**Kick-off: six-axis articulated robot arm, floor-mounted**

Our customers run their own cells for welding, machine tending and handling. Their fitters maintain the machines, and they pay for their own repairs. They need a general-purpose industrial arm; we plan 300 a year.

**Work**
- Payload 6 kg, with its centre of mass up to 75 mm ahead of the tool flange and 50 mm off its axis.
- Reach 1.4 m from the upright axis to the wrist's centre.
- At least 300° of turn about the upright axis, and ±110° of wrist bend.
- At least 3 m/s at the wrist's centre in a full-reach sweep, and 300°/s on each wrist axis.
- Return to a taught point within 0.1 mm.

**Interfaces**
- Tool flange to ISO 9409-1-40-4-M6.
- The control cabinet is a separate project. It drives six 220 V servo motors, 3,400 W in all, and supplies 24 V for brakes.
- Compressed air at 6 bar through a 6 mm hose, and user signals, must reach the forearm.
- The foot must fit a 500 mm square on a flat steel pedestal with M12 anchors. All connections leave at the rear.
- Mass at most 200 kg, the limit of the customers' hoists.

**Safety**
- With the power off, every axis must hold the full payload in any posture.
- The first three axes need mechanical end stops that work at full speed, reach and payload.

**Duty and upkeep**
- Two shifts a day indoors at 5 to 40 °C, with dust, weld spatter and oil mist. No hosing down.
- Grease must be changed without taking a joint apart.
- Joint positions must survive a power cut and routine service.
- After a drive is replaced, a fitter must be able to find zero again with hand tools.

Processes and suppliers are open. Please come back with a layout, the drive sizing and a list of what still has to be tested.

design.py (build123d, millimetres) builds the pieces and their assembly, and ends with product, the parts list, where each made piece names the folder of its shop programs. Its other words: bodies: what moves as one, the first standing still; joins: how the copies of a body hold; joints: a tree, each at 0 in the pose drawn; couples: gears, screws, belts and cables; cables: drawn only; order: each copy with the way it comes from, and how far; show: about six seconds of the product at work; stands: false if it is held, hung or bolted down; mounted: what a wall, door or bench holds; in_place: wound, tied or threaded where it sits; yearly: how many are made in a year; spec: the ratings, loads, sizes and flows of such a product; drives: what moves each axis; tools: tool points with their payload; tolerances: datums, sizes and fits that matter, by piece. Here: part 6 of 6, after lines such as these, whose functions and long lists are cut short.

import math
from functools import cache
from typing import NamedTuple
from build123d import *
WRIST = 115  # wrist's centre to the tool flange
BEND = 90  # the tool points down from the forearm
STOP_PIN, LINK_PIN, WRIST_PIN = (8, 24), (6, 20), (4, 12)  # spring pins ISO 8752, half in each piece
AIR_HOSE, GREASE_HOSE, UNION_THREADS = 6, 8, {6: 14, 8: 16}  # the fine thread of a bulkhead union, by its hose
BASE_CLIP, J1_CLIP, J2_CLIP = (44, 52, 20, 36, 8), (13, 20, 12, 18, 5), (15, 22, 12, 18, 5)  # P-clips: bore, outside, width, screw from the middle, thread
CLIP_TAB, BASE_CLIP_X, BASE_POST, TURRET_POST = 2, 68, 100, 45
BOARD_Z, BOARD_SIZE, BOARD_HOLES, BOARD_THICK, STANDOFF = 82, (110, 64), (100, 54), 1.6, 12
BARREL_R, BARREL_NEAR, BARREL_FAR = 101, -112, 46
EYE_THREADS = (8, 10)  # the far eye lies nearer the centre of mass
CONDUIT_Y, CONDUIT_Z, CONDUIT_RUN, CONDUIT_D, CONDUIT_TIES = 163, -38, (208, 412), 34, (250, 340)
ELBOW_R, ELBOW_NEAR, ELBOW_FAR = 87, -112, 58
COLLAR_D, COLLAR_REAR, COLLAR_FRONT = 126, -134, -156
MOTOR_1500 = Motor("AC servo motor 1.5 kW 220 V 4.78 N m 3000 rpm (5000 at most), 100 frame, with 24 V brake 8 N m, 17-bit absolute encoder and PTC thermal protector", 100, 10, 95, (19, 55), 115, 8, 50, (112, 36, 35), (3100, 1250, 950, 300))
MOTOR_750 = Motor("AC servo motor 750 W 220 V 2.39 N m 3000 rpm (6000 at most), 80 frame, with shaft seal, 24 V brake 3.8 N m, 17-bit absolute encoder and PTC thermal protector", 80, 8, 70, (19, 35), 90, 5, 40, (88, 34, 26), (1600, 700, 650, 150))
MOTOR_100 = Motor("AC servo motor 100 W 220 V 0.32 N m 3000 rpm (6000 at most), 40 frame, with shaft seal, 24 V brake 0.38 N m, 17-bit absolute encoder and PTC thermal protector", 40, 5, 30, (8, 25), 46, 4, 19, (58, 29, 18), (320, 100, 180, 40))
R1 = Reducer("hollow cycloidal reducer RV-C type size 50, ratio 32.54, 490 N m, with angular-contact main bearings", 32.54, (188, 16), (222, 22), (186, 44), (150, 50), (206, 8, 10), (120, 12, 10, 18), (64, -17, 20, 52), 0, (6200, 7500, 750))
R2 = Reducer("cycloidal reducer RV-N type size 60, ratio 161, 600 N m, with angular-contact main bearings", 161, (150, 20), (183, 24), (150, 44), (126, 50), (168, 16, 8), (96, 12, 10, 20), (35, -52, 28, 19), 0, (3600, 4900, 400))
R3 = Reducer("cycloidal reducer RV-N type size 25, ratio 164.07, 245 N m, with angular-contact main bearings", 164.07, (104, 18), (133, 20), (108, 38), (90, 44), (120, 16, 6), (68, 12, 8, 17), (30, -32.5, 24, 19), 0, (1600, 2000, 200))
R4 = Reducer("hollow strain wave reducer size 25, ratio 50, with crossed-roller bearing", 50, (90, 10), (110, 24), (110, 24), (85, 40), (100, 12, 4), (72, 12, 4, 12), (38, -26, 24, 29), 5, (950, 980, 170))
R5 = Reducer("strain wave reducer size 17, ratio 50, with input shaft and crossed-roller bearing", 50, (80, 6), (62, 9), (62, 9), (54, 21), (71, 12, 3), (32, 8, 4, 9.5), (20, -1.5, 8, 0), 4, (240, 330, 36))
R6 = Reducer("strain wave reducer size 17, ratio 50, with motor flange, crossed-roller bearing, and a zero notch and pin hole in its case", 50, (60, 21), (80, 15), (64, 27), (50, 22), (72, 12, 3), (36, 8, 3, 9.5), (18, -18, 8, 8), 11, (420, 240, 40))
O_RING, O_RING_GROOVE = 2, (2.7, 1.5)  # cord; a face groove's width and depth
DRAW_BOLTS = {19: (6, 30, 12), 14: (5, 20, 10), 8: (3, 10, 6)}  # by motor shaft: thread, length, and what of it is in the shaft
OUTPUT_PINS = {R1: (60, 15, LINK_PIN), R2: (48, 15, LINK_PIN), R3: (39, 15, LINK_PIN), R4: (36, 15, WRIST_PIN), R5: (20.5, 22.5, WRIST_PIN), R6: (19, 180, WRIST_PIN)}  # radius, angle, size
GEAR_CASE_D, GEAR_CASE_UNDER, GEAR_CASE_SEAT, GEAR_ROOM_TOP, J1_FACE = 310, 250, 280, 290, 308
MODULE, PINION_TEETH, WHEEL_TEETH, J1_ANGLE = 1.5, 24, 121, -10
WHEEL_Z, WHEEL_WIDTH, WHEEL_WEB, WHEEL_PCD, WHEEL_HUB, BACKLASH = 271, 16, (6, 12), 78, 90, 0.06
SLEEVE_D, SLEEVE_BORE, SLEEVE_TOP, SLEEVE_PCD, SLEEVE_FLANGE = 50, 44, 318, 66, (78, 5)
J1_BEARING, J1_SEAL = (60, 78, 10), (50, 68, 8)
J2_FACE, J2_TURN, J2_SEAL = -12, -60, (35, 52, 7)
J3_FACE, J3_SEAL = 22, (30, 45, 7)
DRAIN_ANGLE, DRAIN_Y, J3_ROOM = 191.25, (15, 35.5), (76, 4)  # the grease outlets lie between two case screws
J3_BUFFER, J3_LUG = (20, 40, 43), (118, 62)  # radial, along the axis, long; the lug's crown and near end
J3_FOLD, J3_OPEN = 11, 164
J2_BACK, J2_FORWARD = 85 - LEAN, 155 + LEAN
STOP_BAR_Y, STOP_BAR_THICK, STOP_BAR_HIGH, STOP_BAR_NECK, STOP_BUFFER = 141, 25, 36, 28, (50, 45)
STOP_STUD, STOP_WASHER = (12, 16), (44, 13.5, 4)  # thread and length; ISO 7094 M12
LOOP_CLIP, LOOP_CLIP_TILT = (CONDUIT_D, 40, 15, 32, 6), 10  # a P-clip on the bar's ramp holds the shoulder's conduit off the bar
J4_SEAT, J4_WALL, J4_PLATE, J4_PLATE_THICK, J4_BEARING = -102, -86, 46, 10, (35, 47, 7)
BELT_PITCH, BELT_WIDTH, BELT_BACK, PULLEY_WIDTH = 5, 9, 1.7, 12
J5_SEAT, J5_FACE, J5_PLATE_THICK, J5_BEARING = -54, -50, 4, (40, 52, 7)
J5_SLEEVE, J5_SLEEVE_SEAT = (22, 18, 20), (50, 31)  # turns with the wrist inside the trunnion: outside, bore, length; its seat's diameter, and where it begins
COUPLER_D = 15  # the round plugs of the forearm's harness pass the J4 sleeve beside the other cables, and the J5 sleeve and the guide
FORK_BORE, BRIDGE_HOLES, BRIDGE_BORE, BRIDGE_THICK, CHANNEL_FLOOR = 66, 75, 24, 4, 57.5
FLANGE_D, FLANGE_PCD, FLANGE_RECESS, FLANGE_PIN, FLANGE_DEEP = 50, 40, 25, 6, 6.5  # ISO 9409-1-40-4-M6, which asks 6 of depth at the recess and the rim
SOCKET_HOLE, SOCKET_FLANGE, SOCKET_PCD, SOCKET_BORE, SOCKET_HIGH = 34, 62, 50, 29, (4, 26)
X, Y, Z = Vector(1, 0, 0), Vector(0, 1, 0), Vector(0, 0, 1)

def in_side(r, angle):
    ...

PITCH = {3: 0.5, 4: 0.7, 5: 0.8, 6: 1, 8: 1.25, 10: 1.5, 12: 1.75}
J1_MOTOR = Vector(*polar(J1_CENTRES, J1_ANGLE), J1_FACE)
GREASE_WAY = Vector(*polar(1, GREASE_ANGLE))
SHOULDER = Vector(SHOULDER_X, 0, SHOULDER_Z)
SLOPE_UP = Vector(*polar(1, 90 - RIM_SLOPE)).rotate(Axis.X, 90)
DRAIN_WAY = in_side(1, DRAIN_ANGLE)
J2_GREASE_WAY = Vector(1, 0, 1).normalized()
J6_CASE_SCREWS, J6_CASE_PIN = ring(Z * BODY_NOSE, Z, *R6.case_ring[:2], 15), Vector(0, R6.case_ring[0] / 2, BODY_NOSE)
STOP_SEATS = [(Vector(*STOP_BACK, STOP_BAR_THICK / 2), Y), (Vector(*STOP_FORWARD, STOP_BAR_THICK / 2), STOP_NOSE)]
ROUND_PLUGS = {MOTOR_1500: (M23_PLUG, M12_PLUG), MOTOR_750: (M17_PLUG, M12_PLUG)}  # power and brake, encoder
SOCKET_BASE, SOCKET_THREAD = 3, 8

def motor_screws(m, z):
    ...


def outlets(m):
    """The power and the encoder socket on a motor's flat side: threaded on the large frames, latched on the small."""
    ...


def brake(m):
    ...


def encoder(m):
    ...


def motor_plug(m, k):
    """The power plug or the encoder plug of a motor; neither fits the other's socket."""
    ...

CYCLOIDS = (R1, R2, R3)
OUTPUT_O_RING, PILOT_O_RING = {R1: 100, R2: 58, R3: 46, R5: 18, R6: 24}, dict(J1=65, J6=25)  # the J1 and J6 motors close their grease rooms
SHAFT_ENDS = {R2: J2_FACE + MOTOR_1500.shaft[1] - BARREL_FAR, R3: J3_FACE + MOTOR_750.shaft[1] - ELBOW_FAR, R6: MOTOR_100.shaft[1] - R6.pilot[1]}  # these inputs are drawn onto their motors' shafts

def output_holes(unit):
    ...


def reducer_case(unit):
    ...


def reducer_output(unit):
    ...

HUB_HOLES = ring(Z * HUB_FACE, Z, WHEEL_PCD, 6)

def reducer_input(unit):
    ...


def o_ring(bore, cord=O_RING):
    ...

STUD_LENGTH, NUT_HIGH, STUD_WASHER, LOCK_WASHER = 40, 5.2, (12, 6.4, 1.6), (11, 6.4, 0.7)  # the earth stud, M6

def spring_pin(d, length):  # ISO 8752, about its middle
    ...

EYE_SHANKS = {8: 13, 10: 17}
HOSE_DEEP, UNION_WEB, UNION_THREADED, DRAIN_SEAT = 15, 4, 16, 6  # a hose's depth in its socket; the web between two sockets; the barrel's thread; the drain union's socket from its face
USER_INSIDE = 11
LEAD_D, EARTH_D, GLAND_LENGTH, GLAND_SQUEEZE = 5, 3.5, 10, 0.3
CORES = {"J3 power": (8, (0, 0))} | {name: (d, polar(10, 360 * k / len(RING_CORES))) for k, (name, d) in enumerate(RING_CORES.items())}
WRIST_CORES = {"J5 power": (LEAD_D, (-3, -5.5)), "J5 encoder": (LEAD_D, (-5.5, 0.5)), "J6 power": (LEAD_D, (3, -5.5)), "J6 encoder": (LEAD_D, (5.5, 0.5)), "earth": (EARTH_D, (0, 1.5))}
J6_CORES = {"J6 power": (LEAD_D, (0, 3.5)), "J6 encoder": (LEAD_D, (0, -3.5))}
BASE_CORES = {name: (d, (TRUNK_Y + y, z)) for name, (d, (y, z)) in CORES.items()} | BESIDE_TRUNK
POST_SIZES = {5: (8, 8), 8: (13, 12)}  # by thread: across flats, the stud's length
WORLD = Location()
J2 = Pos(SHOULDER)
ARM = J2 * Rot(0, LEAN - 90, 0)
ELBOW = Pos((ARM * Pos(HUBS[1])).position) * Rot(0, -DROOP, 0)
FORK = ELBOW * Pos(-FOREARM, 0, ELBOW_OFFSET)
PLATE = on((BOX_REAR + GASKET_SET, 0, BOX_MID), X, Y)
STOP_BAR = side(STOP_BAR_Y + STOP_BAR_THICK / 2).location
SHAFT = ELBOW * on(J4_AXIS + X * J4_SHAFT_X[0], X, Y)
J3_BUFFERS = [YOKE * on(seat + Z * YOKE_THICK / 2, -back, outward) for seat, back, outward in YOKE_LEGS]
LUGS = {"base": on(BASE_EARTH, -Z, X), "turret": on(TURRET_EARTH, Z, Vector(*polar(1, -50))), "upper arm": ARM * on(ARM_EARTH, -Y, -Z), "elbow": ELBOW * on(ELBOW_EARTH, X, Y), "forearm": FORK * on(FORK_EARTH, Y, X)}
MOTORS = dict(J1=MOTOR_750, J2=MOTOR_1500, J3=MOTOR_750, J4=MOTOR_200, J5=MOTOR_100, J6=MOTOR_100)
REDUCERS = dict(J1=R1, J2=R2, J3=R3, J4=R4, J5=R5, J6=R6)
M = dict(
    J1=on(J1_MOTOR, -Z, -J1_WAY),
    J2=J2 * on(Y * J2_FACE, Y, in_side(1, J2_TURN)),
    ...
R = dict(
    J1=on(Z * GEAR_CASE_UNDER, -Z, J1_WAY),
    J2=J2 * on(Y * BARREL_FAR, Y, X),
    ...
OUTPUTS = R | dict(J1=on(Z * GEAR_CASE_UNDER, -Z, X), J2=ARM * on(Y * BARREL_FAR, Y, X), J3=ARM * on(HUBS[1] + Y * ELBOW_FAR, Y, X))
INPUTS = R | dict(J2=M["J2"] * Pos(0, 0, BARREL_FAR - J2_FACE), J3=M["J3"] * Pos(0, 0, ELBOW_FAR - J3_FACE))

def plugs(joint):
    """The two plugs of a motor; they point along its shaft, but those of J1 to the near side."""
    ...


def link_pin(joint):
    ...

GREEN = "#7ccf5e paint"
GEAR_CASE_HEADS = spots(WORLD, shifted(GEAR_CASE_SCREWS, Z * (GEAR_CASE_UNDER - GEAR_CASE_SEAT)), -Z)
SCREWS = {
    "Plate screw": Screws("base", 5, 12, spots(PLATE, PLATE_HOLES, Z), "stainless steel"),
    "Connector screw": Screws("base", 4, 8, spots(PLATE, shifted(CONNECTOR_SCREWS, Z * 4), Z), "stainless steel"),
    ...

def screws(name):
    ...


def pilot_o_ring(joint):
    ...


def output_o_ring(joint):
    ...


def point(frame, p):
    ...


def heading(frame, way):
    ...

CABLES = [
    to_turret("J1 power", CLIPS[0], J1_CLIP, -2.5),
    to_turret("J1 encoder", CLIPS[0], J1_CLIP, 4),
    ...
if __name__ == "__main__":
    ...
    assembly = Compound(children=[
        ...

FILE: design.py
        M["J6"] * brake(MOTOR_100),  # J6 brake-1
        M["J6"] * encoder(MOTOR_100),  # J6 encoder-1
        R["J6"] * reducer_case(R6),  # J6 reducer case-1
        OUTPUTS["J6"] * reducer_output(R6),  # J6 reducer output-1
        INPUTS["J6"] * reducer_input(R6),  # J6 reducer input-1
        plugs("J6")[0] * motor_plug(MOTOR_100, 0),  # J6 power plug-1
        plugs("J6")[1] * motor_plug(MOTOR_100, 1),  # J6 signal plug-1
        link_pin("J6"),  # J6 output pin-1
        output_o_ring("J6") * o_ring(OUTPUT_O_RING[R6]),  # J6 output O-ring-1
        pilot_o_ring("J6"),  # J6 motor O-ring-1
        FORK * Pos(J6_CASE_PIN) * spring_pin(*WRIST_PIN),  # J6 case pin-1
        *screws("Plate screw"),  # Plate screw
        *screws("Connector screw"),  # Connector screw
        *screws("Board screw"),  # Board screw
        *screws("J1 output screw"),  # J1 output screw
        *screws("Sleeve screw"),  # Sleeve screw
        *screws("Clamp screw"),  # Clamp screw
        *screws("J1 case screw"),  # J1 case screw
        *screws("Gear case screw"),  # Gear case screw
        *screws("Centre gear screw, thread lock"),  # Centre gear screw, thread lock
        *screws("Pinion set screw, thread lock"),  # Pinion set screw, thread lock
        *screws("J1 motor screw"),  # J1 motor screw
        *screws("J2 case screw"),  # J2 case screw
        *screws("J2 motor screw"),  # J2 motor screw
        *screws("Stop bar screw"),  # Stop bar screw
        *screws("Conduit clamp screw"),  # Conduit clamp screw
        *screws("Turret socket screw"),  # Turret socket screw
        *screws("Shoulder cover screw"),  # Shoulder cover screw
        *screws("Hood screw"),  # Hood screw
        *screws("J2 output screw"),  # J2 output screw
        *screws("J3 output screw"),  # J3 output screw
        *screws("Hub cap screw"),  # Hub cap screw
        *screws("J3 case screw"),  # J3 case screw
        *screws("J3 motor screw"),  # J3 motor screw
        *screws("Elbow cover screw"),  # Elbow cover screw
        *screws("Elbow socket screw"),  # Elbow socket screw
        *screws("J4 case screw"),  # J4 case screw
        *screws("J4 plate screw"),  # J4 plate screw
        *screws("J4 motor screw"),  # J4 motor screw
        *screws("Shaft guard screw"),  # Shaft guard screw
        *screws("Saddle screw"),  # Saddle screw
        *screws("J4 lead socket screw"),  # J4 lead socket screw
        *screws("Yoke screw"),  # Yoke screw
        *screws("J3 buffer screw"),  # J3 buffer screw
        *screws("Elbow blanking screw, thread lock"),  # Elbow blanking screw, thread lock
        *screws("Rear cover screw"),  # Rear cover screw
        *screws("Drive shaft set screw, thread lock"),  # Drive shaft set screw, thread lock
        *screws("J4 shaft pulley set screw, thread lock"),  # J4 shaft pulley set screw, thread lock
        *screws("J4 motor pulley set screw, thread lock"),  # J4 motor pulley set screw, thread lock
        *screws("J4 output screw"),  # J4 output screw
        *screws("Rear tube screw"),  # Rear tube screw
        *screws("Front tube screw"),  # Front tube screw
        *screws("J5 case screw"),  # J5 case screw
        *screws("J5 motor screw, thread lock"),  # J5 motor screw, thread lock
        *screws("J5 plate screw, thread lock"),  # J5 plate screw, thread lock
        *screws("Trunnion screw"),  # Trunnion screw
        *screws("Near cover screw"),  # Near cover screw
        *screws("Far cover screw"),  # Far cover screw
        *screws("J5 shaft pulley set screw, thread lock"),  # J5 shaft pulley set screw, thread lock
        *screws("J5 motor pulley set screw, thread lock"),  # J5 motor pulley set screw, thread lock
        *screws("J5 output screw"),  # J5 output screw
        *screws("J6 case screw"),  # J6 case screw
        *screws("J6 motor screw"),  # J6 motor screw
        *screws("Lid screw"),  # Lid screw
        *screws("J6 output screw"),  # J6 output screw
        *screws("Deck blanking screw, thread lock"),  # Deck blanking screw, thread lock
        *screws("Turret blanking screw, thread lock"),  # Turret blanking screw, thread lock
        *screws("Turret clamp screw"),  # Turret clamp screw
        *screws("Fitting screw"),  # Fitting screw
        *screws("Bridge screw"),  # Bridge screw
        *screws("J6 lead screw"),  # J6 lead screw
        *screws("J2 draw bolt, thread lock"),  # J2 draw bolt, thread lock
        *screws("J3 draw bolt, thread lock"),  # J3 draw bolt, thread lock
        *screws("J6 draw bolt, thread lock"),  # J6 draw bolt, thread lock
        *screws("Base earth screw"),  # Base earth screw
        *screws("Turret earth screw"),  # Turret earth screw
        *screws("Upper arm earth screw"),  # Upper arm earth screw
        *screws("Elbow earth screw"),  # Elbow earth screw
        *screws("Forearm earth screw"),  # Forearm earth screw
    ])


# ================================================================ product
PAIRS = ("Earth lock washer", "Earth washer", "Earth stud lug", "Wrist socket", "Wrist plug", "Wrist grommet", "J2 buffer", "J2 buffer washer", "J3 buffer", "Stop bar pin", "Yoke pin", "Tube pin", "Cable tie", "Conduit fitting", "Turret clip post", "Dowel", "Side cover", "Side gasket")
COUNTS = dict.fromkeys(PAIRS, 2) | dict.fromkeys(("Earth nut", "Standoff", "Gasket washer", "J4 motor washer", "J4 motor nut", "Cable grommet"), 4) | {"Gear case washer": len(GEAR_CASE_HEADS)} | {name: len(one.at) for name, one in SCREWS.items()}


def copies(*names):
    return [copy for name in names for copy in ([name] if name[0] == "@" or name[-2] == "-" else [f"{name}-{k + 1}" for k in range(COUNTS.get(name, 1))])]


def made(folder, material, finish):
    return {"folder": folder, "material": material, "finish": finish}


def bought(name, grams, finish, material, threads=(), **words):
    return {"bought": name, "grams": grams, "finish": finish, "material": material, **({"threads": list(threads)} if threads else {}), **words}


def thread(d, at, way, male=False, pitch=0):
    return {"male": male, "d": d, "pitch": pitch or PITCH[d], "from": [round(v, 3) for v in Vector(at)], "to": [round(v, 3) for v in Vector(at) + way]}


def stud(d, length, pitch=0):
    return [thread(d, (0, 0, 0), -Z * length, True, pitch)]


def motor_plugs(joint):
    return [f"{joint} power plug", f"{joint} signal plug"]


def slotted_pin(size):
    return bought(f"slotted spring pin ISO 8752, {sizes(size)}", round(0.0038 * size[0] ** 2 * size[1], 1), "blackened steel", "spring steel")


def spacer(d, length, grams):
    return bought(f"hexagon spacer M{d} x {length}, male and female", grams, "zinc steel", "steel", [*stud(d, POST_SIZES[d][1]), thread(d, Z * length, -Z * 2 * d)])


def motor_pieces(joint, m):
    bolt, _, engaged = DRAW_BOLTS[m.shaft[0]]
    sockets = [[thread(one.thread, p + X * SOCKET_BASE, X * SOCKET_THREAD, True, 1)] for p, one in zip(outlets(m), ROUND_PLUGS[m])] if m in ROUND_PLUGS else [(), ()]
    pieces = {
        f"{joint} motor stator": bought(m.name, m.grams[0], "black paint", "steel"),
        f"{joint} motor rotor": bought(m.name, m.grams[1], "steel", "steel", [thread(bolt, Z * m.shaft[1], -Z * (engaged + 3))]),
        f"{joint} brake": bought(m.name, m.grams[2], "dark grey paint", "steel", sockets[0]),
        f"{joint} encoder": bought(m.name, m.grams[3], "dark red plastic", "PBT", sockets[1]),
    }
    for k, name in enumerate(motor_plugs(joint)):
        if m in ROUND_PLUGS:
            one = ROUND_PLUGS[m][k]
            pieces[name] = bought(one.name, one.grams, "nickel", "zinc", [thread(one.thread, (0, 0, 0), Z * SOCKET_THREAD, pitch=1)])
        else:
            pieces[name] = bought(("keyed power plug with latch, 6 poles, 250 V 7 A", "keyed signal plug with latch, 7 poles, 50 V 1 A")[k], 3, "black plastic", "PBT")
    return pieces


def reducer_pieces(joint, unit):
    pieces = {
        f"{joint} reducer case": bought(unit.name, unit.grams[0], GREEN if unit is R6 else "blackened steel", "steel", [thread(4, p, Z * 9) for p in motor_screws(MOTOR_100, -unit.pilot[1]) if unit is R6]),
        f"{joint} reducer output": bought(unit.name, unit.grams[1], "steel", "steel", [thread(unit.output_ring[2], p, -Z * unit.output_ring[3]) for p in output_holes(unit)]),
        f"{joint} reducer input": bought(unit.name, unit.grams[2], "steel", "steel", [thread(5, p, Z * 8) for p in HUB_HOLES if unit is R1]),
        f"{joint} output pin": slotted_pin(OUTPUT_PINS[unit][2]),
    }
    if unit in CYCLOIDS:
        pieces[f"{joint} case O-ring"] = {"bought": f"ORING {unit.pilot[0]}x{O_RING}"}
    if unit in OUTPUT_O_RING:
        pieces[f"{joint} output O-ring"] = {"bought": f"ORING {OUTPUT_O_RING[unit]}x{O_RING}"}
    return pieces


def sizes(size):
    return " x ".join(map(str, size))


def motor(joint):
    return [f"{joint} motor stator", f"{joint} brake", f"{joint} encoder"]


def whole_motor(joint):
    return [*motor(joint), f"{joint} motor rotor"]


def reducer(joint):
    return [f"{joint} reducer {part}" for part in ("case", "output", "input")]


def bearing(joint):
    return [f"{joint} bearing {ring_} ring" for ring_ in ("outer", "inner")]


def first(*names):
    return {"put": copies(*names)}


def put(frame, way, travel, *names):
    return {"put": copies(*names), "from": [round(v, 5) for v in heading(frame, way)], "travel": travel}


def by_moves(frame, moves, *names):
    """Pieces that go in round a corner; the moves count from their place outward."""
    return {"put": copies(*names), "path": [[round(v, 3) for v in heading(frame, move) * move.length] for move in moves]}


def drive_in(*names, travel=10):
    """Screws go in along their own axes, those of one direction together."""
    steps = {}
    for name in names:
        for copy, place in zip(copies(name), SCREWS[name].at):
            way = tuple(round(v, 5) + 0.0 for v in heading(place, Z))
            steps.setdefault((name, way), {"put": [], "from": list(way), "travel": (SCREWS[name].length or 10) + travel})["put"].append(copy)
    return list(steps.values())

def slip_in(name):
    """Screws between the tube's flanges come from the side, then go in along their axes."""
    pairs = list(zip(copies(name), SCREWS[name].at))
    along = [round(v, 3) for v in heading(pairs[0][1], Z) * (SCREWS[name].length + 5)]
    return [{"put": [copy for copy, place in pairs if (place.position.Y > 0.1) == (out > 0)], "path": [along, [0, out * COLLAR_D, 0]]} for out in (-1, 1)]


def group(name, *steps):
    return {"group": name, "steps": list(steps)}


def plug_in(joint):
    return put(M[joint], X, 20, *motor_plugs(joint))


def one_each(name, ways):
    return [put(WORLD, way, 20, copy) for copy, way in zip(copies(name), ways)]


def plugged(joint):
    return [first(*whole_motor(joint)), plug_in(joint)]


def geared_motor(joint):
    """A motor with its plugs, and the reducer's input drawn onto its shaft."""
    return [*plugged(joint), put(M[joint], Z, 60, f"{joint} reducer input"), *drive_in(f"{joint} draw bolt, thread lock")]


def sealed(joint):
    """A reducer with its O-rings and its pin, without an input that the motor brings."""
    unit = REDUCERS[joint]
    return [
        first(*reducer(joint)[: 2 if unit in SHAFT_ENDS else 3]),
        *[put(R[joint], -Z, 80, f"{joint} case O-ring")] * (unit in CYCLOIDS),
        *[put(R[joint], Z, 10, f"{joint} output O-ring")] * (unit in OUTPUT_O_RING),
        put(R[joint], Z, 20, f"{joint} output pin"),
    ]


def lug_of(body):
    return f"Earth lug-{list(LUGS).index(body) + 1}"


def earthed(body, travel):
    return [put(LUGS[body], Z, travel, lug_of(body)), *drive_in(f"{body.capitalize()} earth screw", travel=travel)]


def hinge(name, parent, child, frame, at, axis, travel=None):
    joint = {"name": name, "type": "hinge", "on": parent, "moves": child, "at": [round(v, 3) for v in point(frame, at)], "axis": [round(v, 6) + 0.0 for v in heading(frame, axis)]}
    return joint | ({"range": list(travel)} if travel else {})


def inner(name, parent, frame):
    return hinge(name, parent, name, frame, (0, 0, 0), Z)


def geared(follower, joint, ratio):
    return {"follows": follower, "drive": joint, "ratio": ratio, "between": copies(f"{joint} reducer input", f"{joint} reducer output"), "unit": True}


def belted(joint):
    return {"follows": f"{joint} rotor", "drive": f"{joint} input", "between": copies(f"{joint} motor pulley", f"{joint} shaft pulley"), "belt": f"{joint} belt-1"}


# The A356 castings that carry load (gear case, upper arm, elbow housing, fork, wrist body) are ordered in temper T6: 165 MPa at yield.
IRON, A356, AL, C45, GEAR_STEEL, S235, STAINLESS = "ductile iron", "aluminium A356", "aluminium 6061-T6", "steel C45", "case-hardening steel 16MnCr5", "mild steel S235", "stainless steel 304"
AL_SHEET, NBR, FOAM, S355, NYLON = "aluminium 5052-H32", "rubber NBR", "foam", "structural steel S355", "PA12"
BODIES = {
    "base": ["Base"],
    "turret": ["Turret", "Gear case", "J1 reducer case", "J1 case O-ring", "J1 bearing outer ring", "J1 seal", "J1 motor O-ring", "Grease way O-ring", "Cross plug", "J1 grease plug", "J2 drain plug", *motor("J1"), *motor_plugs("J1"), "J1 vent plug", "Gear case washer", "Turret clip post", "J1 cable clamp", "Turret cable clamp", lug_of("turret"), "Lifting eye", "Far lifting eye", "Stop bar", "Stop bar pin", "J2 buffer", "J2 buffer washer", "Conduit clamp", "Turret socket", "Cable grommet-1", "J2 seal", "J2 reducer case", "J2 case O-ring", *motor("J2"), *motor_plugs("J2"), "Shoulder gasket", "Shoulder cover", "Hood gasket", "Hood"],
    "J1 input": ["J1 reducer input", "Centre gear", "J1 bearing inner ring"],
    "J1 rotor": ["J1 motor rotor", "Pinion"],
    "J2 rotor": ["J2 motor rotor", "J2 reducer input"],
    "upper arm": ["Upper arm", "J2 reducer output", "J2 output O-ring", "J3 reducer output", "J3 output O-ring", "Shoulder cap", "Elbow cap", "J2 grease plug", "J3 grease plug", "J2 output pin", "J3 output pin", "J2 load ring", "J3 load ring", "Conduit", "Cable tie", "Conduit fitting", "Cable grommet-3", "Cable grommet-4", lug_of("upper arm")],
    "elbow": ["Elbow housing", "J3 reducer case", "J3 case O-ring", "J3 seal", *motor("J3"), *motor_plugs("J3"), "Stop yoke", "Yoke pin", "J3 buffer", "J3 drain plug", "Elbow gasket", "Elbow cover", "Elbow socket", "Cable grommet-2", "J4 reducer case", "J4 plate", "Dowel", "J4 bearing outer ring", *motor("J4"), *motor_plugs("J4"), "Shaft guard", "Guard cable tie", "Cable saddle", "Saddle cable tie", "J4 lead socket", "J4 lead plug", lug_of("elbow"), "Rear gasket", "J4 motor washer", "J4 motor nut", "Wrist socket", "Wrist plug", "J4 belt", "Rear cover", "User socket", "Dust cap", "Air outlet"],
    "J3 rotor": ["J3 motor rotor", "J3 reducer input"],
    "J4 input": ["J4 reducer input", "Drive shaft", "J4 bearing inner ring", "J4 shaft pulley"],
    "J4 rotor": ["J4 motor rotor", "J4 motor pulley"],
    "forearm": ["Forearm tube", "J4 reducer output", "Collar", "J4 sleeve", "Wrist fork", "Side cover", "J5 reducer case", "J5 plate", *motor("J5"), *motor_plugs("J5"), "J4 output pin", "Tube pin", "Cable bridge", "Bridge grommet", "Lead guide", "Wrist grommet-2", "Guide cable tie", "J6 lead socket", "J6 lead plug", lug_of("forearm"), "Side gasket", "J5 belt", "Trunnion", "J5 bearing inner ring"],
    "J5 input": ["J5 reducer input", "J5 shaft pulley"],
    "J5 rotor": ["J5 motor rotor", "J5 motor pulley"],
    "wrist": ["Wrist body", "J5 reducer output", "J5 bearing outer ring", "Wrist lid", "J6 reducer case", *motor("J6"), *motor_plugs("J6"), "J5 output pin", "J5 output O-ring", "J5 sleeve", "Lead reel", "Wrist grommet-1", "J6 motor O-ring", "J6 case pin", "Lid gasket"],
    "J6 rotor": ["J6 motor rotor", "J6 reducer input"],
    "flange": ["Tool flange", "J6 reducer output", "J6 output pin", "J6 output O-ring"],
}
# Rated and peak torque at the joint in N m, and degrees a second. No rating is more than the motor gives through its gearing at 80%, and no peak more than the reducer bears.
# The J2 and J3 reducers last 6,000 hours at their own 600 and 245 N m; weight and payload ask less than that.
RATINGS = dict(J1=(313, 940, 140), J2=(615, 1500, 160), J3=(285, 610, 170), J4=(38, 98, 450), J5=(21, 44, 375), J6=(12.8, 34, 550))

product = {
    "name": "Six-axis industrial robot arm, 6 kg at 1.4 m",
    "yearly": 300,
    "pieces": {
        "Base": made("base", IRON, GREEN),
        "Turret": made("turret", IRON, GREEN),
        "Gear case": made("gear_case", A356, "aluminium"),
        "Shoulder cover": made("shoulder_cover", A356, GREEN),
        "Hood": made("hood", A356, GREEN),
        "Upper arm": made("upper_arm", A356, GREEN),
        "Elbow housing": made("elbow_housing", A356, GREEN),
        "Elbow cover": made("elbow_cover", A356, GREEN),
        "Rear cover": made("rear_cover", A356, GREEN),
        "Wrist fork": made("fork", A356, GREEN),
        "Side cover": made("side_cover", A356, GREEN),
        "Wrist body": made("wrist_body", A356, GREEN),
        "Wrist lid": made("lid", AL, GREEN),
        "Collar": made("collar", AL, GREEN),
        "Forearm tube": made("tube", AL, GREEN),
        "Centre gear": made("centre_gear", GEAR_STEEL, "steel"),
        "Pinion": made("pinion", GEAR_STEEL, "steel"),
        "J1 sleeve": made("j1_sleeve", C45, "blackened steel"),
        "Drive shaft": made("drive_shaft", C45, "blackened steel"),
        "J4 sleeve": made("j4_sleeve", AL, "aluminium"),
        "Trunnion": made("trunnion", C45, "blackened steel"),
        "Tool flange": made("tool_flange", STAINLESS, "stainless steel"),
        "J4 motor pulley": made("j4_motor_pulley", AL, "aluminium"),
        "J4 shaft pulley": made("j4_shaft_pulley", AL, "aluminium"),
        "J5 motor pulley": made("j5_motor_pulley", AL, "aluminium"),
        "J5 shaft pulley": made("j5_shaft_pulley", AL, "aluminium"),
        "J4 plate": made("j4_plate", AL, "aluminium"),
        "J5 plate": made("j5_plate", S235, "zinc steel"),
        "Stop bar": made("stop_bar", S355, GREEN),
        "Stop yoke": made("stop_yoke", S355, GREEN),
        "J2 load ring": made("j2_load_ring", S355, "blackened steel"),
        "J3 load ring": made("j3_load_ring", S355, "blackened steel"),
        "Cable bridge": made("cable_bridge", S235, "zinc steel"),
        "J5 sleeve": made("j5_sleeve", NYLON, "black plastic"),
        "Lead guide": made("lead_guide", NYLON, "black plastic"),
        "Lead reel": made("lead_reel", NYLON, "black plastic"),
        "Shaft guard": made("shaft_guard", NYLON, "black plastic"),
        "Cable saddle": made("cable_saddle", NYLON, "black plastic"),
        **{f"{cover} gasket": made(f"{cover.lower()}_gasket", NBR, "black rubber") for cover in ("Shoulder", "Hood", "Elbow", "Rear", "Side", "Lid")},
        "Shoulder cap": made("shoulder_cap", AL_SHEET, GREEN),
        "Elbow cap": made("elbow_cap", AL_SHEET, GREEN),
        "Connector plate": made("connector_plate", STAINLESS, "stainless steel"),
        "Gasket": made("gasket", FOAM, "black rubber"),  # closed-cell, with a sticky back
        "J1 stop pin": made("j1_stop_pin", S355, GREEN),
        "Well plug": made("well_plug", FOAM, "green rubber"),  # closed-cell
        "Battery board": made("battery_board", "FR4", "green plastic"),
        **{name: piece for joint, m in MOTORS.items() for name, piece in motor_pieces(joint, m).items()},
        **{name: piece for joint, unit in REDUCERS.items() for name, piece in reducer_pieces(joint, unit).items()},
        **{name: bought(f"ball bearing {number} 2RS, {sizes(size)}", grams / 2, "steel", "steel") for joint, number, size, grams in (("J1", 6812, J1_BEARING, 104), ("J4", 6807, J4_BEARING, 28), ("J5", 6808, J5_BEARING, 32)) for name in bearing(joint)},
        **{f"{joint} seal": bought(f"radial shaft seal NBR {sizes(size)}", size[1] // 3, "black rubber", NBR) for joint, size in (("J1", J1_SEAL), ("J2", J2_SEAL), ("J3", J3_SEAL))},
        "J4 belt": bought(f"timing belt HTD 270-5M-{BELT_WIDTH}, 5 mm pitch", 10, "black rubber", "rubber"),
        "J5 belt": bought(f"timing belt HTD 385-5M-{BELT_WIDTH}, 5 mm pitch", 14, "black rubber", "rubber"),
        "Power connector": bought("heavy-duty bulkhead connector 16B with two levers, modular insert, 500 V: 3 poles of 40 A, 20 of 16 A, 12 of 10 A and earth, motors and brakes", 260, "dark grey paint", "aluminium"),
        "Signal connector": bought("heavy-duty bulkhead connector 16B with two levers, 72 poles and earth, 250 V 10 A, encoders and user signals", 260, "dark grey paint", "aluminium"),
        **{name: bought(f"bulkhead push-in union M{UNION_THREADS[hose]}x1 for {hose} mm hose at both ends", grams, finish, "brass", stud(UNION_THREADS[hose], UNION_THREADED, 1)) for name, hose, grams, finish in (("Air inlet", AIR_HOSE, 30, "brass"), ("Air outlet", AIR_HOSE, 30, "brass"), ("J1 grease outlet", GREASE_HOSE, 38, "nickel"))},
        "User socket": bought("panel socket M20, 12 poles, 60 V 5 A", 28, "black plastic", "PA6", stud(20, USER_INSIDE, 1.5)),
        **{f"{place} {half}": bought(f"round push-pull in-line socket and plug with cable clamps, {COUPLER_D} mm, each pair keyed apart, 13 poles and earth, 250 V 6 A", 6, "black plastic", "PBT") for place in ("Wrist", "J6 lead") for half in ("socket", "plug")},
        **{f"J4 lead {half}": bought("keyed in-line socket and plug with latch and fixing ear, 14 poles, 250 V 7 A", 4, "black plastic", "PBT") for half in ("socket", "plug")},
        "J1 drain union": bought("push-in union M10x1 for 8 mm hose", 14, "nickel", "brass", stud(10, 7, 1)),
        "Outlet stopper": bought("stopper for an 8 mm push-in union", 1.5, "black plastic", "PBT"),
        "Earth lug": bought("ring terminal DIN 46234, 5-6, tinned", 2, "zinc steel", "copper"),
        "Earth stud lug": bought("ring terminal DIN 46234, 6-2.5, tinned", 2, "zinc steel", "copper"),
        "Dust cap": bought("dust cap for an M20 panel socket", 4, "clear", "PVC"),
        "Turret socket": bought(f"divisible flanged socket for conduit of {CONDUIT_D} mm, two halves with catches", 32, "black plastic", "PA6"),
        "Elbow socket": bought(f"divisible flanged socket for conduit of {CONDUIT_D} mm, two halves with catches", 32, "black plastic", "PA6"),
        "Conduit fitting": bought(f"divisible flanged 90 degree fitting for conduit of {CONDUIT_D} mm, two halves with catches", 45, "black plastic", "PA6"),
        **{name: bought(f"slit gland insert for {len(cores)} cables, {d} x {GLAND_LENGTH}, with strain relief", 4, "black rubber", NBR) for name, d, cores in (("Cable grommet", SOCKET_BORE, CORES), ("Bridge grommet", BRIDGE_BORE, WRIST_CORES), ("Wrist grommet", J5_SLEEVE[1], J6_CORES))},
        "Harness grommet": bought(f"slit gland insert for {len(BASE_CORES)} cables, {BASE_CLIP[0]} x {BASE_CLIP[2]}, with strain relief", 28, "black rubber", NBR),
        **{name: bought(f"cushioned cable clamp DIN 3016, {size[0]} mm", grams, "zinc steel", "steel") for name, size, grams in (("Harness clamp", BASE_CLIP, 45), ("J1 cable clamp", J1_CLIP, 9), ("Turret cable clamp", J2_CLIP, 10), ("Conduit clamp", LOOP_CLIP, 22))},
        "Clip post": spacer(BASE_CLIP[4], BASE_POST, 112),
        "Turret clip post": spacer(J2_CLIP[4], TURRET_POST, 18),
        "Conduit": bought(f"slit corrugated conduit {CONDUIT_D} mm, PA6", 18, "black plastic", "PA6", flexible=True),
        **{name: bought("cable tie 4.8 x 250", 1.5, "black plastic", "PA6", flexible=True) for name in ("Cable tie", "Guard cable tie", "Saddle cable tie", "Guide cable tie")},
        **{name: bought(f"lifting eye bolt DIN 580 M{d}", grams, GREEN, "steel", stud(d, EYE_SHANKS[d])) for name, d, grams in zip(("Lifting eye", "Far lifting eye"), EYE_THREADS, (60, 110))},
        "J2 buffer": bought(f"elastomer stop buffer {sizes(STOP_BUFFER)} with stud M{STOP_STUD[0]}, 223 J over 22 mm in an emergency stop", 100, "black rubber", "polyurethane", stud(*STOP_STUD)),
        "J2 buffer washer": bought(f"extra large washer ISO 7094, {sizes(STOP_WASHER)}", 43, "zinc steel", "steel"),
        "J3 buffer": bought(f"polyurethane block buffer {sizes(J3_BUFFER)}, 90 Shore A, bonded to a steel plate with nut M8", 58, "black rubber", "polyurethane", [thread(8, (0, 0, 0), Z * 12)]),
        **{name: slotted_pin(size) for name, size in (("Stop bar pin", STOP_PIN), ("Yoke pin", STOP_PIN), ("Tube pin", WRIST_PIN), ("J6 case pin", WRIST_PIN))},
        "Gear case washer": {"bought": "ISO7089 M8"},  # the hardened kind, 300 HV
        "J1 grease plug": bought("screw plug DIN 906 M12x1.5", 6, GREEN, "steel", stud(12, 10, 1.5)),
        **{name: bought("screw plug DIN 906 M10x1", 4, GREEN, "steel", stud(10, 8, 1)) for name in ("J2 grease plug", "J2 drain plug", "J3 drain plug")},
        "J1 vent plug": bought("screw plug DIN 906 M10x1", 4, "zinc steel", "steel", stud(10, 8, 1)),
        "Cross plug": bought("screw plug DIN 906 M8x1", 2, "zinc steel", "steel", stud(8, 8, 1)),
        "J3 grease plug": bought("screw plug DIN 908 M10x1", 7, "zinc steel", "steel", stud(10, 8, 1)),
        "Grease way O-ring": {"bought": f"ORING 7x{O_RING}"},
        "Sleeve O-ring": {"bought": f"ORING {SLEEVE_D}x{O_RING}"},
        **{f"{joint} motor O-ring": {"bought": f"ORING {bore}x{O_RING}"} for joint, bore in PILOT_O_RING.items()},
        **{name: {"bought": "ISO7089 M5"} for name in ("Gasket washer", "J4 motor washer")},
        "J4 motor nut": bought("square nut DIN 557 M5", 1.3, "zinc steel", "steel", [thread(5, (0, 0, 0), Z * 4)]),
        "Earth stud": {"bought": f"ROD M6x{STUD_LENGTH}", "finish": "zinc steel"},
        "Earth nut": {"bought": "ISO4032 M6"},
        "Earth lock washer": bought("toothed lock washer DIN 6797 A 6.4", 0.4, "zinc steel", "spring steel"),
        "Earth washer": {"bought": "ISO7089 M6"},
        "Standoff": {"bought": f"STANDOFF M3x{STANDOFF}", "finish": "stainless steel"},  # the hardened kind, for stainless sheet
        "Dowel": {"bought": "ISO2338 5x16"},
        **{name: {"bought": f"ISO4762 M{one.d}x{one.length}" if one.length else f"ISO4026 M{one.d}x{one.d}", "finish": one.finish} for name, one in SCREWS.items()},
    },
    "bodies": {body: copies(*names, *(name for name, one in SCREWS.items() if one.body == body)) for body, names in BODIES.items()},
    # Seals, the dust cap, spring pins and the small dowels are drawn at the size of their seats, without the oversize that they are sold with
    "joins": [
        *([copy, "Connector plate-1", "press"] for copy in copies("Standoff")),
        *([copy, "Elbow housing-1", "press"] for copy in copies("Dowel", "J3 seal", "Yoke pin")),
        *([copy, "Gear case-1", "press"] for copy in copies("J1 bearing outer ring", "J1 seal")),
        *([copy, other, how] for copy in copies("Cable tie") for other, how in (("Conduit-1", "tie"), ("Upper arm-1", "linked"))),  # drawn tight through two holes of the arm
        *([f"{name}-1", f"{joint} {part}-1", "press"] for joint in ("J4", "J5", "J6") for name, part in zip(motor_plugs(joint), ("brake", "encoder"))),  # pushed on and latched
        ["J1 stop pin-1", "Base-1", "glue"],
        ["Well plug-1", "Base-1", "press"],
        ["Harness grommet-1", "Harness clamp-1", "clamp"],
        ["J6 case pin-1", "J6 reducer case-1", "press"],
        *([f"{joint} output pin-1", f"{joint} reducer output-1", "press"] for joint in REDUCERS),
        *([copy, "Turret-1", "press"] for copy in copies("Stop bar pin")),
        *([copy, "Forearm tube-1", "press"] for copy in copies("Tube pin")),
        *(["Saddle cable tie-1", copy, "tie"] for copy in copies("Cable saddle", "Wrist socket")),
        *(["Guide cable tie-1", copy, "tie"] for copy in copies("Lead guide", "J6 lead socket")),
        ["Guard cable tie-1", "Shaft guard-1", "tie"],
        *([copy, seat, "press"] for copy, seat in zip(copies("Cable grommet", "Bridge grommet", "Wrist grommet"), copies("Turret socket", "Elbow socket", "Conduit fitting", "Cable bridge", "J5 sleeve", "Lead guide"))),
        ["J2 seal-1", "Turret-1", "press"],
        ["J4 bearing inner ring-1", "Drive shaft-1", "press"],
        ["J5 bearing outer ring-1", "Wrist body-1", "press"],
        ["Gasket-1", "Base-1", "glue"],
        ["J4 sleeve-1", "Collar-1", "glue"],
        ["J5 sleeve-1", "Wrist body-1", "glue"],
        ["Lead reel-1", "J5 sleeve-1", "snap"],
        ["Outlet stopper-1", "J1 grease outlet-1", "press"],
        ["Dust cap-1", "User socket-1", "press"],
    ],
    "joints": [
        hinge("J1", "base", "turret", WORLD, Z * GEAR_CASE_UNDER, Z, (-170, 170)),
        hinge("J2", "turret", "upper arm", J2, Y * BARREL_FAR, -Y, (-J2_BACK, J2_FORWARD)),
        hinge("J3", "upper arm", "elbow", ELBOW, Y * ELBOW_FAR, -Y, (-J3_OPEN, J3_FOLD)),
        hinge("J4", "elbow", "forearm", R["J4"], (0, 0, 0), Z, (-210, 210)),
        hinge("J5", "forearm", "wrist", FORK, (0, 0, 0), -Y, (-130 - BEND, 130 - BEND)),
        hinge("J6", "wrist", "flange", R["J6"], (0, 0, 0), Z),  # the controller ends it at 7.5 turns each way
        hinge("J1 input", "turret", "J1 input", WORLD, Z * WHEEL_Z, Z),
        hinge("J1 rotor", "turret", "J1 rotor", WORLD, J1_MOTOR, Z),
        inner("J2 rotor", "turret", M["J2"]),
        inner("J3 rotor", "elbow", M["J3"]),
        inner("J4 input", "elbow", SHAFT),
        inner("J4 rotor", "elbow", M["J4"]),
        hinge("J5 input", "forearm", "J5 input", R["J5"], (0, 0, 0), -Z),
        inner("J5 rotor", "forearm", M["J5"]),
        inner("J6 rotor", "wrist", M["J6"]),
    ],
    "couples": [
        geared("J1 input", "J1", -R1.ratio),
        {"follows": "J1 rotor", "drive": "J1 input", "ratio": -WHEEL_TEETH / PINION_TEETH, "between": copies("Pinion", "Centre gear")},
        geared("J2 rotor", "J2", -R2.ratio),
        geared("J3 rotor", "J3", R3.ratio),
        geared("J4 input", "J4", R4.ratio),
        belted("J4"),
        geared("J5 input", "J5", -R5.ratio),
        belted("J5"),
        geared("J6 rotor", "J6", -R6.ratio),
    ],
    "drives": [{"joint": joint, "by": copies(f"{joint} motor stator", f"{joint} motor rotor"), "rated": rated, "peak": peak, "speed": speed, "brake": True} for joint, (rated, peak, speed) in RATINGS.items()],
    "tools": [{"on": "Tool flange-1", "at": [round(v, 2) for v in point(FORK, -Z * WRIST)], "payload_kg": 6}],
    # Each motor's pilot is bored true to its reducer's seat, which is probed from the second side.
    "tolerances": {
        name: {
            "general": "ISO 2768-mK",
            "datums": [list(axis + Y * seat + in_side(unit.pilot[0] / 2 + 4, DRAIN_ANGLE)), list(axis + Y * (seat - 8) + X * unit.pilot[0] / 2)],
            "features": [{"at": list(axis + Y * (seat - 8)), "d": unit.pilot[0], "size": "H7", "ra": 1.6}, {"at": list(axis + Y * (face + 2)), "d": m.pilot, "size": "H7", "position": 0.04, "ra": 1.6}],
        }
        for name, axis, seat, face, unit, m in (("Turret", SHOULDER, BARREL_FAR, J2_FACE, R2, MOTOR_1500), ("Elbow housing", Vector(), ELBOW_FAR, J3_FACE, R3, MOTOR_750))
    },
    "cables": CABLES,
    # The J4 and J6 motors get their short leads on the bench; these end in plugs under the rear cover and the far side cover, where the harness meets them.
    # The harness is drawn through, and the grease filled, before the connector plate, the lid and the covers go on. It comes with its plugs:
    # the trunk's pass the castings' bare holes one by one, and slit conduit, divisible fittings and slit inserts close round it afterwards;
    # the forearm's two halves, each with slim plugs, pass the J4 sleeve and the bridge one after the other. The plate is wired as it lies drawn out.
    # The J6 leads' plug passes sleeve, guide and reel; they are wound on before the reel is snapped home, and then pressed into both slots up to their marks.
    # A belt that is "wound" is slipped over its pulleys and tightened by sliding the motor
    "order": [
        first("Base"),
        put(WORLD, Z, 100, "J1 stop pin"), put(WORLD, Z, 50, "Well plug"), *drive_in("Deck blanking screw, thread lock", travel=70),
        group("J1 reducer", *sealed("J1"), put(WORLD, Z, 50, "Centre gear"), *drive_in("Centre gear screw, thread lock")),
        group("gear case", first("Gear case"), put(WORLD, -Z, 60, *bearing("J1")), put(WORLD, Z, 20, "J1 seal", "J1 motor O-ring", "Grease way O-ring", "J1 vent plug"), put(WORLD, GREASE_WAY, 20, "Cross plug"), put(WORLD, Z, 20, "Turret clip post"), *earthed("turret", 20)),
        group(
            "turret", first("Turret"), put(WORLD, Z, 30, "Lifting eye", "Far lifting eye"), *drive_in("Turret blanking screw, thread lock"), put(WORLD, GREASE_WAY, 20, "J1 grease plug"), put(WORLD, DRAIN_WAY, 20, "J2 drain plug"),
            put(WORLD, -Z, 110, "@gear case"), put(WORLD, -Z, 20, "Gear case washer"), *drive_in("Gear case screw"), put(WORLD, -Z, 80, "@J1 reducer"), *drive_in("J1 case screw"),
        ),
        put(WORLD, Z, 120, "@turret"), *drive_in("J1 output screw", travel=200),
        put(WORLD, -Z, 200, "Sleeve O-ring"), put(WORLD, -Z, 340, "J1 sleeve"), *drive_in("Sleeve screw", travel=200),
        group("harness clamp", first("Harness clamp"), put(WORLD, X, 30, "Harness grommet")),
        put(WORLD, -Z, 200, "J1 drain union"), *earthed("base", 200), put(WORLD, -Z, 200, "Clip post"), put(WORLD, -Z, 150, "@harness clamp"), *drive_in("Clamp screw", travel=150),
        by_moves(WORLD, (Z * 10, X * 25, Z * 200), "J1 cable clamp", "Turret cable clamp"), *drive_in("Turret clamp screw", travel=200),
        group("J1 motor", *plugged("J1"), put(WORLD, -Z, 50, "Pinion"), *drive_in("Pinion set screw, thread lock")),
        put(WORLD, Z, 300, "@J1 motor"), *drive_in("J1 motor screw", travel=220),
        group("J2 reducer", *sealed("J2")),
        put(WORLD, -Y, 130, "J2 seal"), put(WORLD, Y, 100, "@J2 reducer"), *drive_in("J2 case screw"),
        group("J2 motor", *geared_motor("J2")),
        put(WORLD, -Y, 210, "@J2 motor"), *drive_in("J2 motor screw", travel=180),
        put(WORLD, Y, 40, "Turret socket"), *drive_in("Turret socket screw"), put(WORLD, Y, 30, "Cable grommet-1"),
        put(WORLD, Z, 30, "Stop bar pin"), put(WORLD, Z, 30, "Stop bar"), *drive_in("Stop bar screw"),
        *(put(STOP_BAR, up, 20, copy) for name in ("J2 buffer washer", "J2 buffer") for copy, (_, up) in zip(copies(name), STOP_SEATS)),
        group("upper arm", first("Upper arm"), by_moves(ARM, (-Y * 10, Z * 24, -Y * 70), lug_of("upper arm")), *drive_in("Upper arm earth screw", travel=70)),
        put(WORLD, Y, 120, "@upper arm"), put(WORLD, Y, 100, "J2 load ring"), *drive_in("J2 output screw", travel=100),
        put(ARM, J2_GREASE_WAY, 30, "J2 grease plug"), put(WORLD, Y, 110, "J3 grease plug"),
        {"put": copies("Conduit"), "in_place": "threaded"}, {"put": copies("Cable tie"), "in_place": "tied"},
        group("J3 reducer", *sealed("J3")),
        group("yoke", first("Stop yoke"), *(put(place, Z, 20, copy) for copy, place in zip(copies("J3 buffer"), J3_BUFFERS)), *drive_in("J3 buffer screw")),
        group("J3 motor", *geared_motor("J3")),
        group("drive shaft", first("Drive shaft"), put(ELBOW, X, 60, *bearing("J4"))),
        group("J4 reducer", *sealed("J4"), put(ELBOW, X, 30, "@drive shaft"), *drive_in("Drive shaft set screw, thread lock")),
        group(
            "J4 motor", first("J4 plate"), put(ELBOW, -X, 50, *whole_motor("J4")), plug_in("J4"),
            put(ELBOW, -X, 130, "J4 motor nut"), put(ELBOW, X, 20, "J4 motor washer"), *drive_in("J4 motor screw"), put(ELBOW, -X, 140, "Shaft guard"), *drive_in("Shaft guard screw", travel=140),
            put(ELBOW, X, 40, "J4 motor pulley"), *drive_in("J4 motor pulley set screw, thread lock"),
        ),
        group(
            "elbow", first("Elbow housing"), put(ELBOW, -Y, 160, "J3 seal"), put(ELBOW, Y, 70, "@J3 reducer"), *drive_in("J3 case screw"), put(ELBOW, DRAIN_WAY, 20, "J3 drain plug"), *drive_in("Elbow blanking screw, thread lock"),
            put(ELBOW, -Y, 210, "@J3 motor"), *drive_in("J3 motor screw", travel=150), put(ELBOW, Y, 20, "Elbow socket"), *drive_in("Elbow socket screw"), put(ELBOW, Y, 30, "Cable grommet-2"),
            put(ELBOW, -X, 240, "@J4 reducer"), *drive_in("J4 case screw"), put(ELBOW, X, 60, "Dowel"), put(ELBOW, X, 180, "@J4 motor"), *drive_in("J4 plate screw", travel=40),
            put(ELBOW, X, 40, "J4 shaft pulley"), *drive_in("J4 shaft pulley set screw, thread lock"), {"put": copies("J4 belt"), "in_place": "wound"},
            put(ELBOW, X, 40, "J4 lead socket", "J4 lead plug"), *drive_in("J4 lead socket screw", travel=40), by_moves(ELBOW, (Z * 6, X * 50), "Cable saddle"), *drive_in("Saddle screw", travel=40), *(put(ELBOW, X, 50, *pair) for pair in zip(copies("Wrist socket"), copies("Wrist plug"))),
            {"put": copies("Guard cable tie", "Saddle cable tie"), "in_place": "tied"}, *earthed("elbow", 20), put(ELBOW, Y, 30, "Yoke pin"), put(ELBOW, Y, 50, "@yoke"), *drive_in("Yoke screw"),
        ),
        put(WORLD, -Y, 130, "@elbow"), put(WORLD, Y, 100, "J3 load ring"), *drive_in("J3 output screw", travel=100),
        group("collar", first("Collar"), put(ELBOW, X, 30, "J4 sleeve")),
        group("tube", first("Forearm tube"), put(ELBOW, X, 20, "Tube pin-1"), put(ELBOW, -X, 20, "Tube pin-2")),
        put(ELBOW, -X, 260, "@collar"), *drive_in("J4 output screw"), put(ELBOW, -X, 20, "@tube"), *slip_in("Rear tube screw"),
        group("wrist body", first("Wrist body"), put(FORK, Y, 30, *bearing("J5"))),
        group("J5 reducer", *sealed("J5")),
        group("J5 motor", first("J5 plate"), put(FORK, Y, 40, *whole_motor("J5")), plug_in("J5"), *drive_in("J5 motor screw, thread lock", travel=100), put(FORK, -Y, 30, "J5 motor pulley"), *drive_in("J5 motor pulley set screw, thread lock")),
        group("J6 motor", *geared_motor("J6")),
        group("J6 drive", *sealed("J6"), put(FORK, Z, 20, "J6 case pin", "J6 motor O-ring"), put(FORK, Z, 40, "@J6 motor"), *drive_in("J6 motor screw", travel=100)),
        group(
            "wrist", first("Wrist fork"), put(FORK, -X, 120, "@wrist body"), put(FORK, -Y, 50, "@J5 reducer"), *drive_in("J5 case screw"), *drive_in("J5 output screw", travel=100),
            put(FORK, Y, 50, "Trunnion"), *drive_in("Trunnion screw"), by_moves(FORK, (-Y * 28, Z * 100), "J5 sleeve"), put(FORK, -Z, 140, "@J6 drive"), *drive_in("J6 case screw"),
            put(FORK, -Z, 20, "Tool flange"), *drive_in("J6 output screw"),
            put(FORK, -Y, 140, "@J5 motor"), *drive_in("J5 plate screw, thread lock"), put(FORK, -Y, 30, "J5 shaft pulley"), *drive_in("J5 shaft pulley set screw, thread lock"), {"put": copies("J5 belt"), "in_place": "wound"},
            put(FORK, Y, 30, "Wrist grommet-1"), *earthed("forearm", 20), put(FORK, Y, 30, "Lead guide"), *drive_in("J6 lead screw"), put(FORK, Y, 50, "Lead reel"),
            put(FORK, X, 40, "Wrist grommet-2"), put(FORK, Y, 20, "J6 lead socket", "J6 lead plug"), {"put": copies("Guide cable tie"), "in_place": "tied"},
            put(FORK, X, 20, "Cable bridge"), *drive_in("Bridge screw"), put(FORK, X, 20, "Bridge grommet"),
        ),
        put(ELBOW, -X, 20, "@wrist"), *slip_in("Front tube screw"),
        group("earth stud", first("Earth stud"), put(PLATE, -Z, 30, "Earth nut-2"), put(PLATE, Z, 30, "Earth lock washer-2")),
        group(
            "connector plate", first("Connector plate"), put(PLATE, Z, 20, "Standoff"), put(PLATE, Z, 30, "Air inlet", "J1 grease outlet"), put(PLATE, Z, 30, "Power connector", "Signal connector"), *drive_in("Connector screw"), put(PLATE, Z, 30, "Outlet stopper"),
            put(PLATE, -Z, 30, "@earth stud"), *(put(PLATE, Z, 30, copy) for copy in ("Earth lock washer-1", "Earth nut-1", "Earth washer-1", "Earth nut-3")),
            *(put(PLATE, -Z, 30, copy) for copy in copies("Earth stud lug", "Earth washer-2", "Earth nut-4")),
            put(PLATE, -Z, 20, "Battery board"), *drive_in("Board screw"),
        ),
        put(WORLD, X, 20, "Gasket"), put(WORLD, X, 20, "Gasket washer"), put(WORLD, X, 50, "@connector plate"), *drive_in("Plate screw"),
        put(FORK, Z, 20, "Lid gasket"), put(FORK, Z, 20, "Wrist lid"), *drive_in("Lid screw"),
        *one_each("Side gasket", (-Y, Y)), put(FORK, -Y, 40, "Side cover-1"), put(FORK, Y, 40, "Side cover-2"), *drive_in("Near cover screw", "Far cover screw"),

        group("rear cover", first("Rear cover"), put(ELBOW, X, 30, "User socket", "Air outlet"), put(ELBOW, X, 20, "Dust cap")),
        put(ELBOW, X, 40, "Rear gasket"), put(ELBOW, X, 40, "@rear cover"), *drive_in("Rear cover screw"),
        put(WORLD, Y, 20, "Shoulder cap", "Elbow cap"), *drive_in("Hub cap screw"),
        *(step for k in (1, 2) for step in (group(f"fitting {k}", first(f"Conduit fitting-{k}"), put(WORLD, -Y, 20, f"Cable grommet-{k + 2}")), put(WORLD, Y, 30, f"@fitting {k}"))), *drive_in("Fitting screw", travel=70),
        put(WORLD, Y, 40, "Conduit clamp"), *drive_in("Conduit clamp screw"),
        put(WORLD, -Y, 40, "Elbow gasket"), put(WORLD, -Y, 40, "Elbow cover"), *drive_in("Elbow cover screw"),
        put(WORLD, -Y, 110, "Shoulder gasket"), put(WORLD, -Y, 110, "Shoulder cover"), *drive_in("Shoulder cover screw", travel=70),
        put(WORLD, SLOPE_UP, 40, "Hood gasket"), put(WORLD, SLOPE_UP, 40, "Hood"), *drive_in("Hood screw"),
    ],
    "show": [
        {"move": {"J1": -40, "J2": 72, "J3": -56, "J4": 0, "J5": -23, "J6": 40}, "seconds": 1.4},
        {"move": {"J1": -10, "J2": 86, "J3": -76, "J4": 0, "J5": -17, "J6": 130}, "seconds": 1.1, "steady": True},
        {"move": {"J1": 45, "J2": 45, "J3": -85, "J4": 110, "J5": -150, "J6": -90}, "seconds": 1.3},
        {"move": {"J1": 80, "J2": 68, "J3": -58, "J4": -110, "J5": -30, "J6": -200}, "seconds": 1.1},
        {"move": {"J1": 0, "J2": 0, "J3": 0, "J4": 0, "J5": 0, "J6": 0}, "seconds": 1.3},
    ],
    "stands": False,
    "mounted": ["Base-1"],
    "spec": {"grams": 160000, "volts": 220, "watts": 3400, "mates": [["Tool flange-1", f"PCD {FLANGE_PCD}"]]},
}
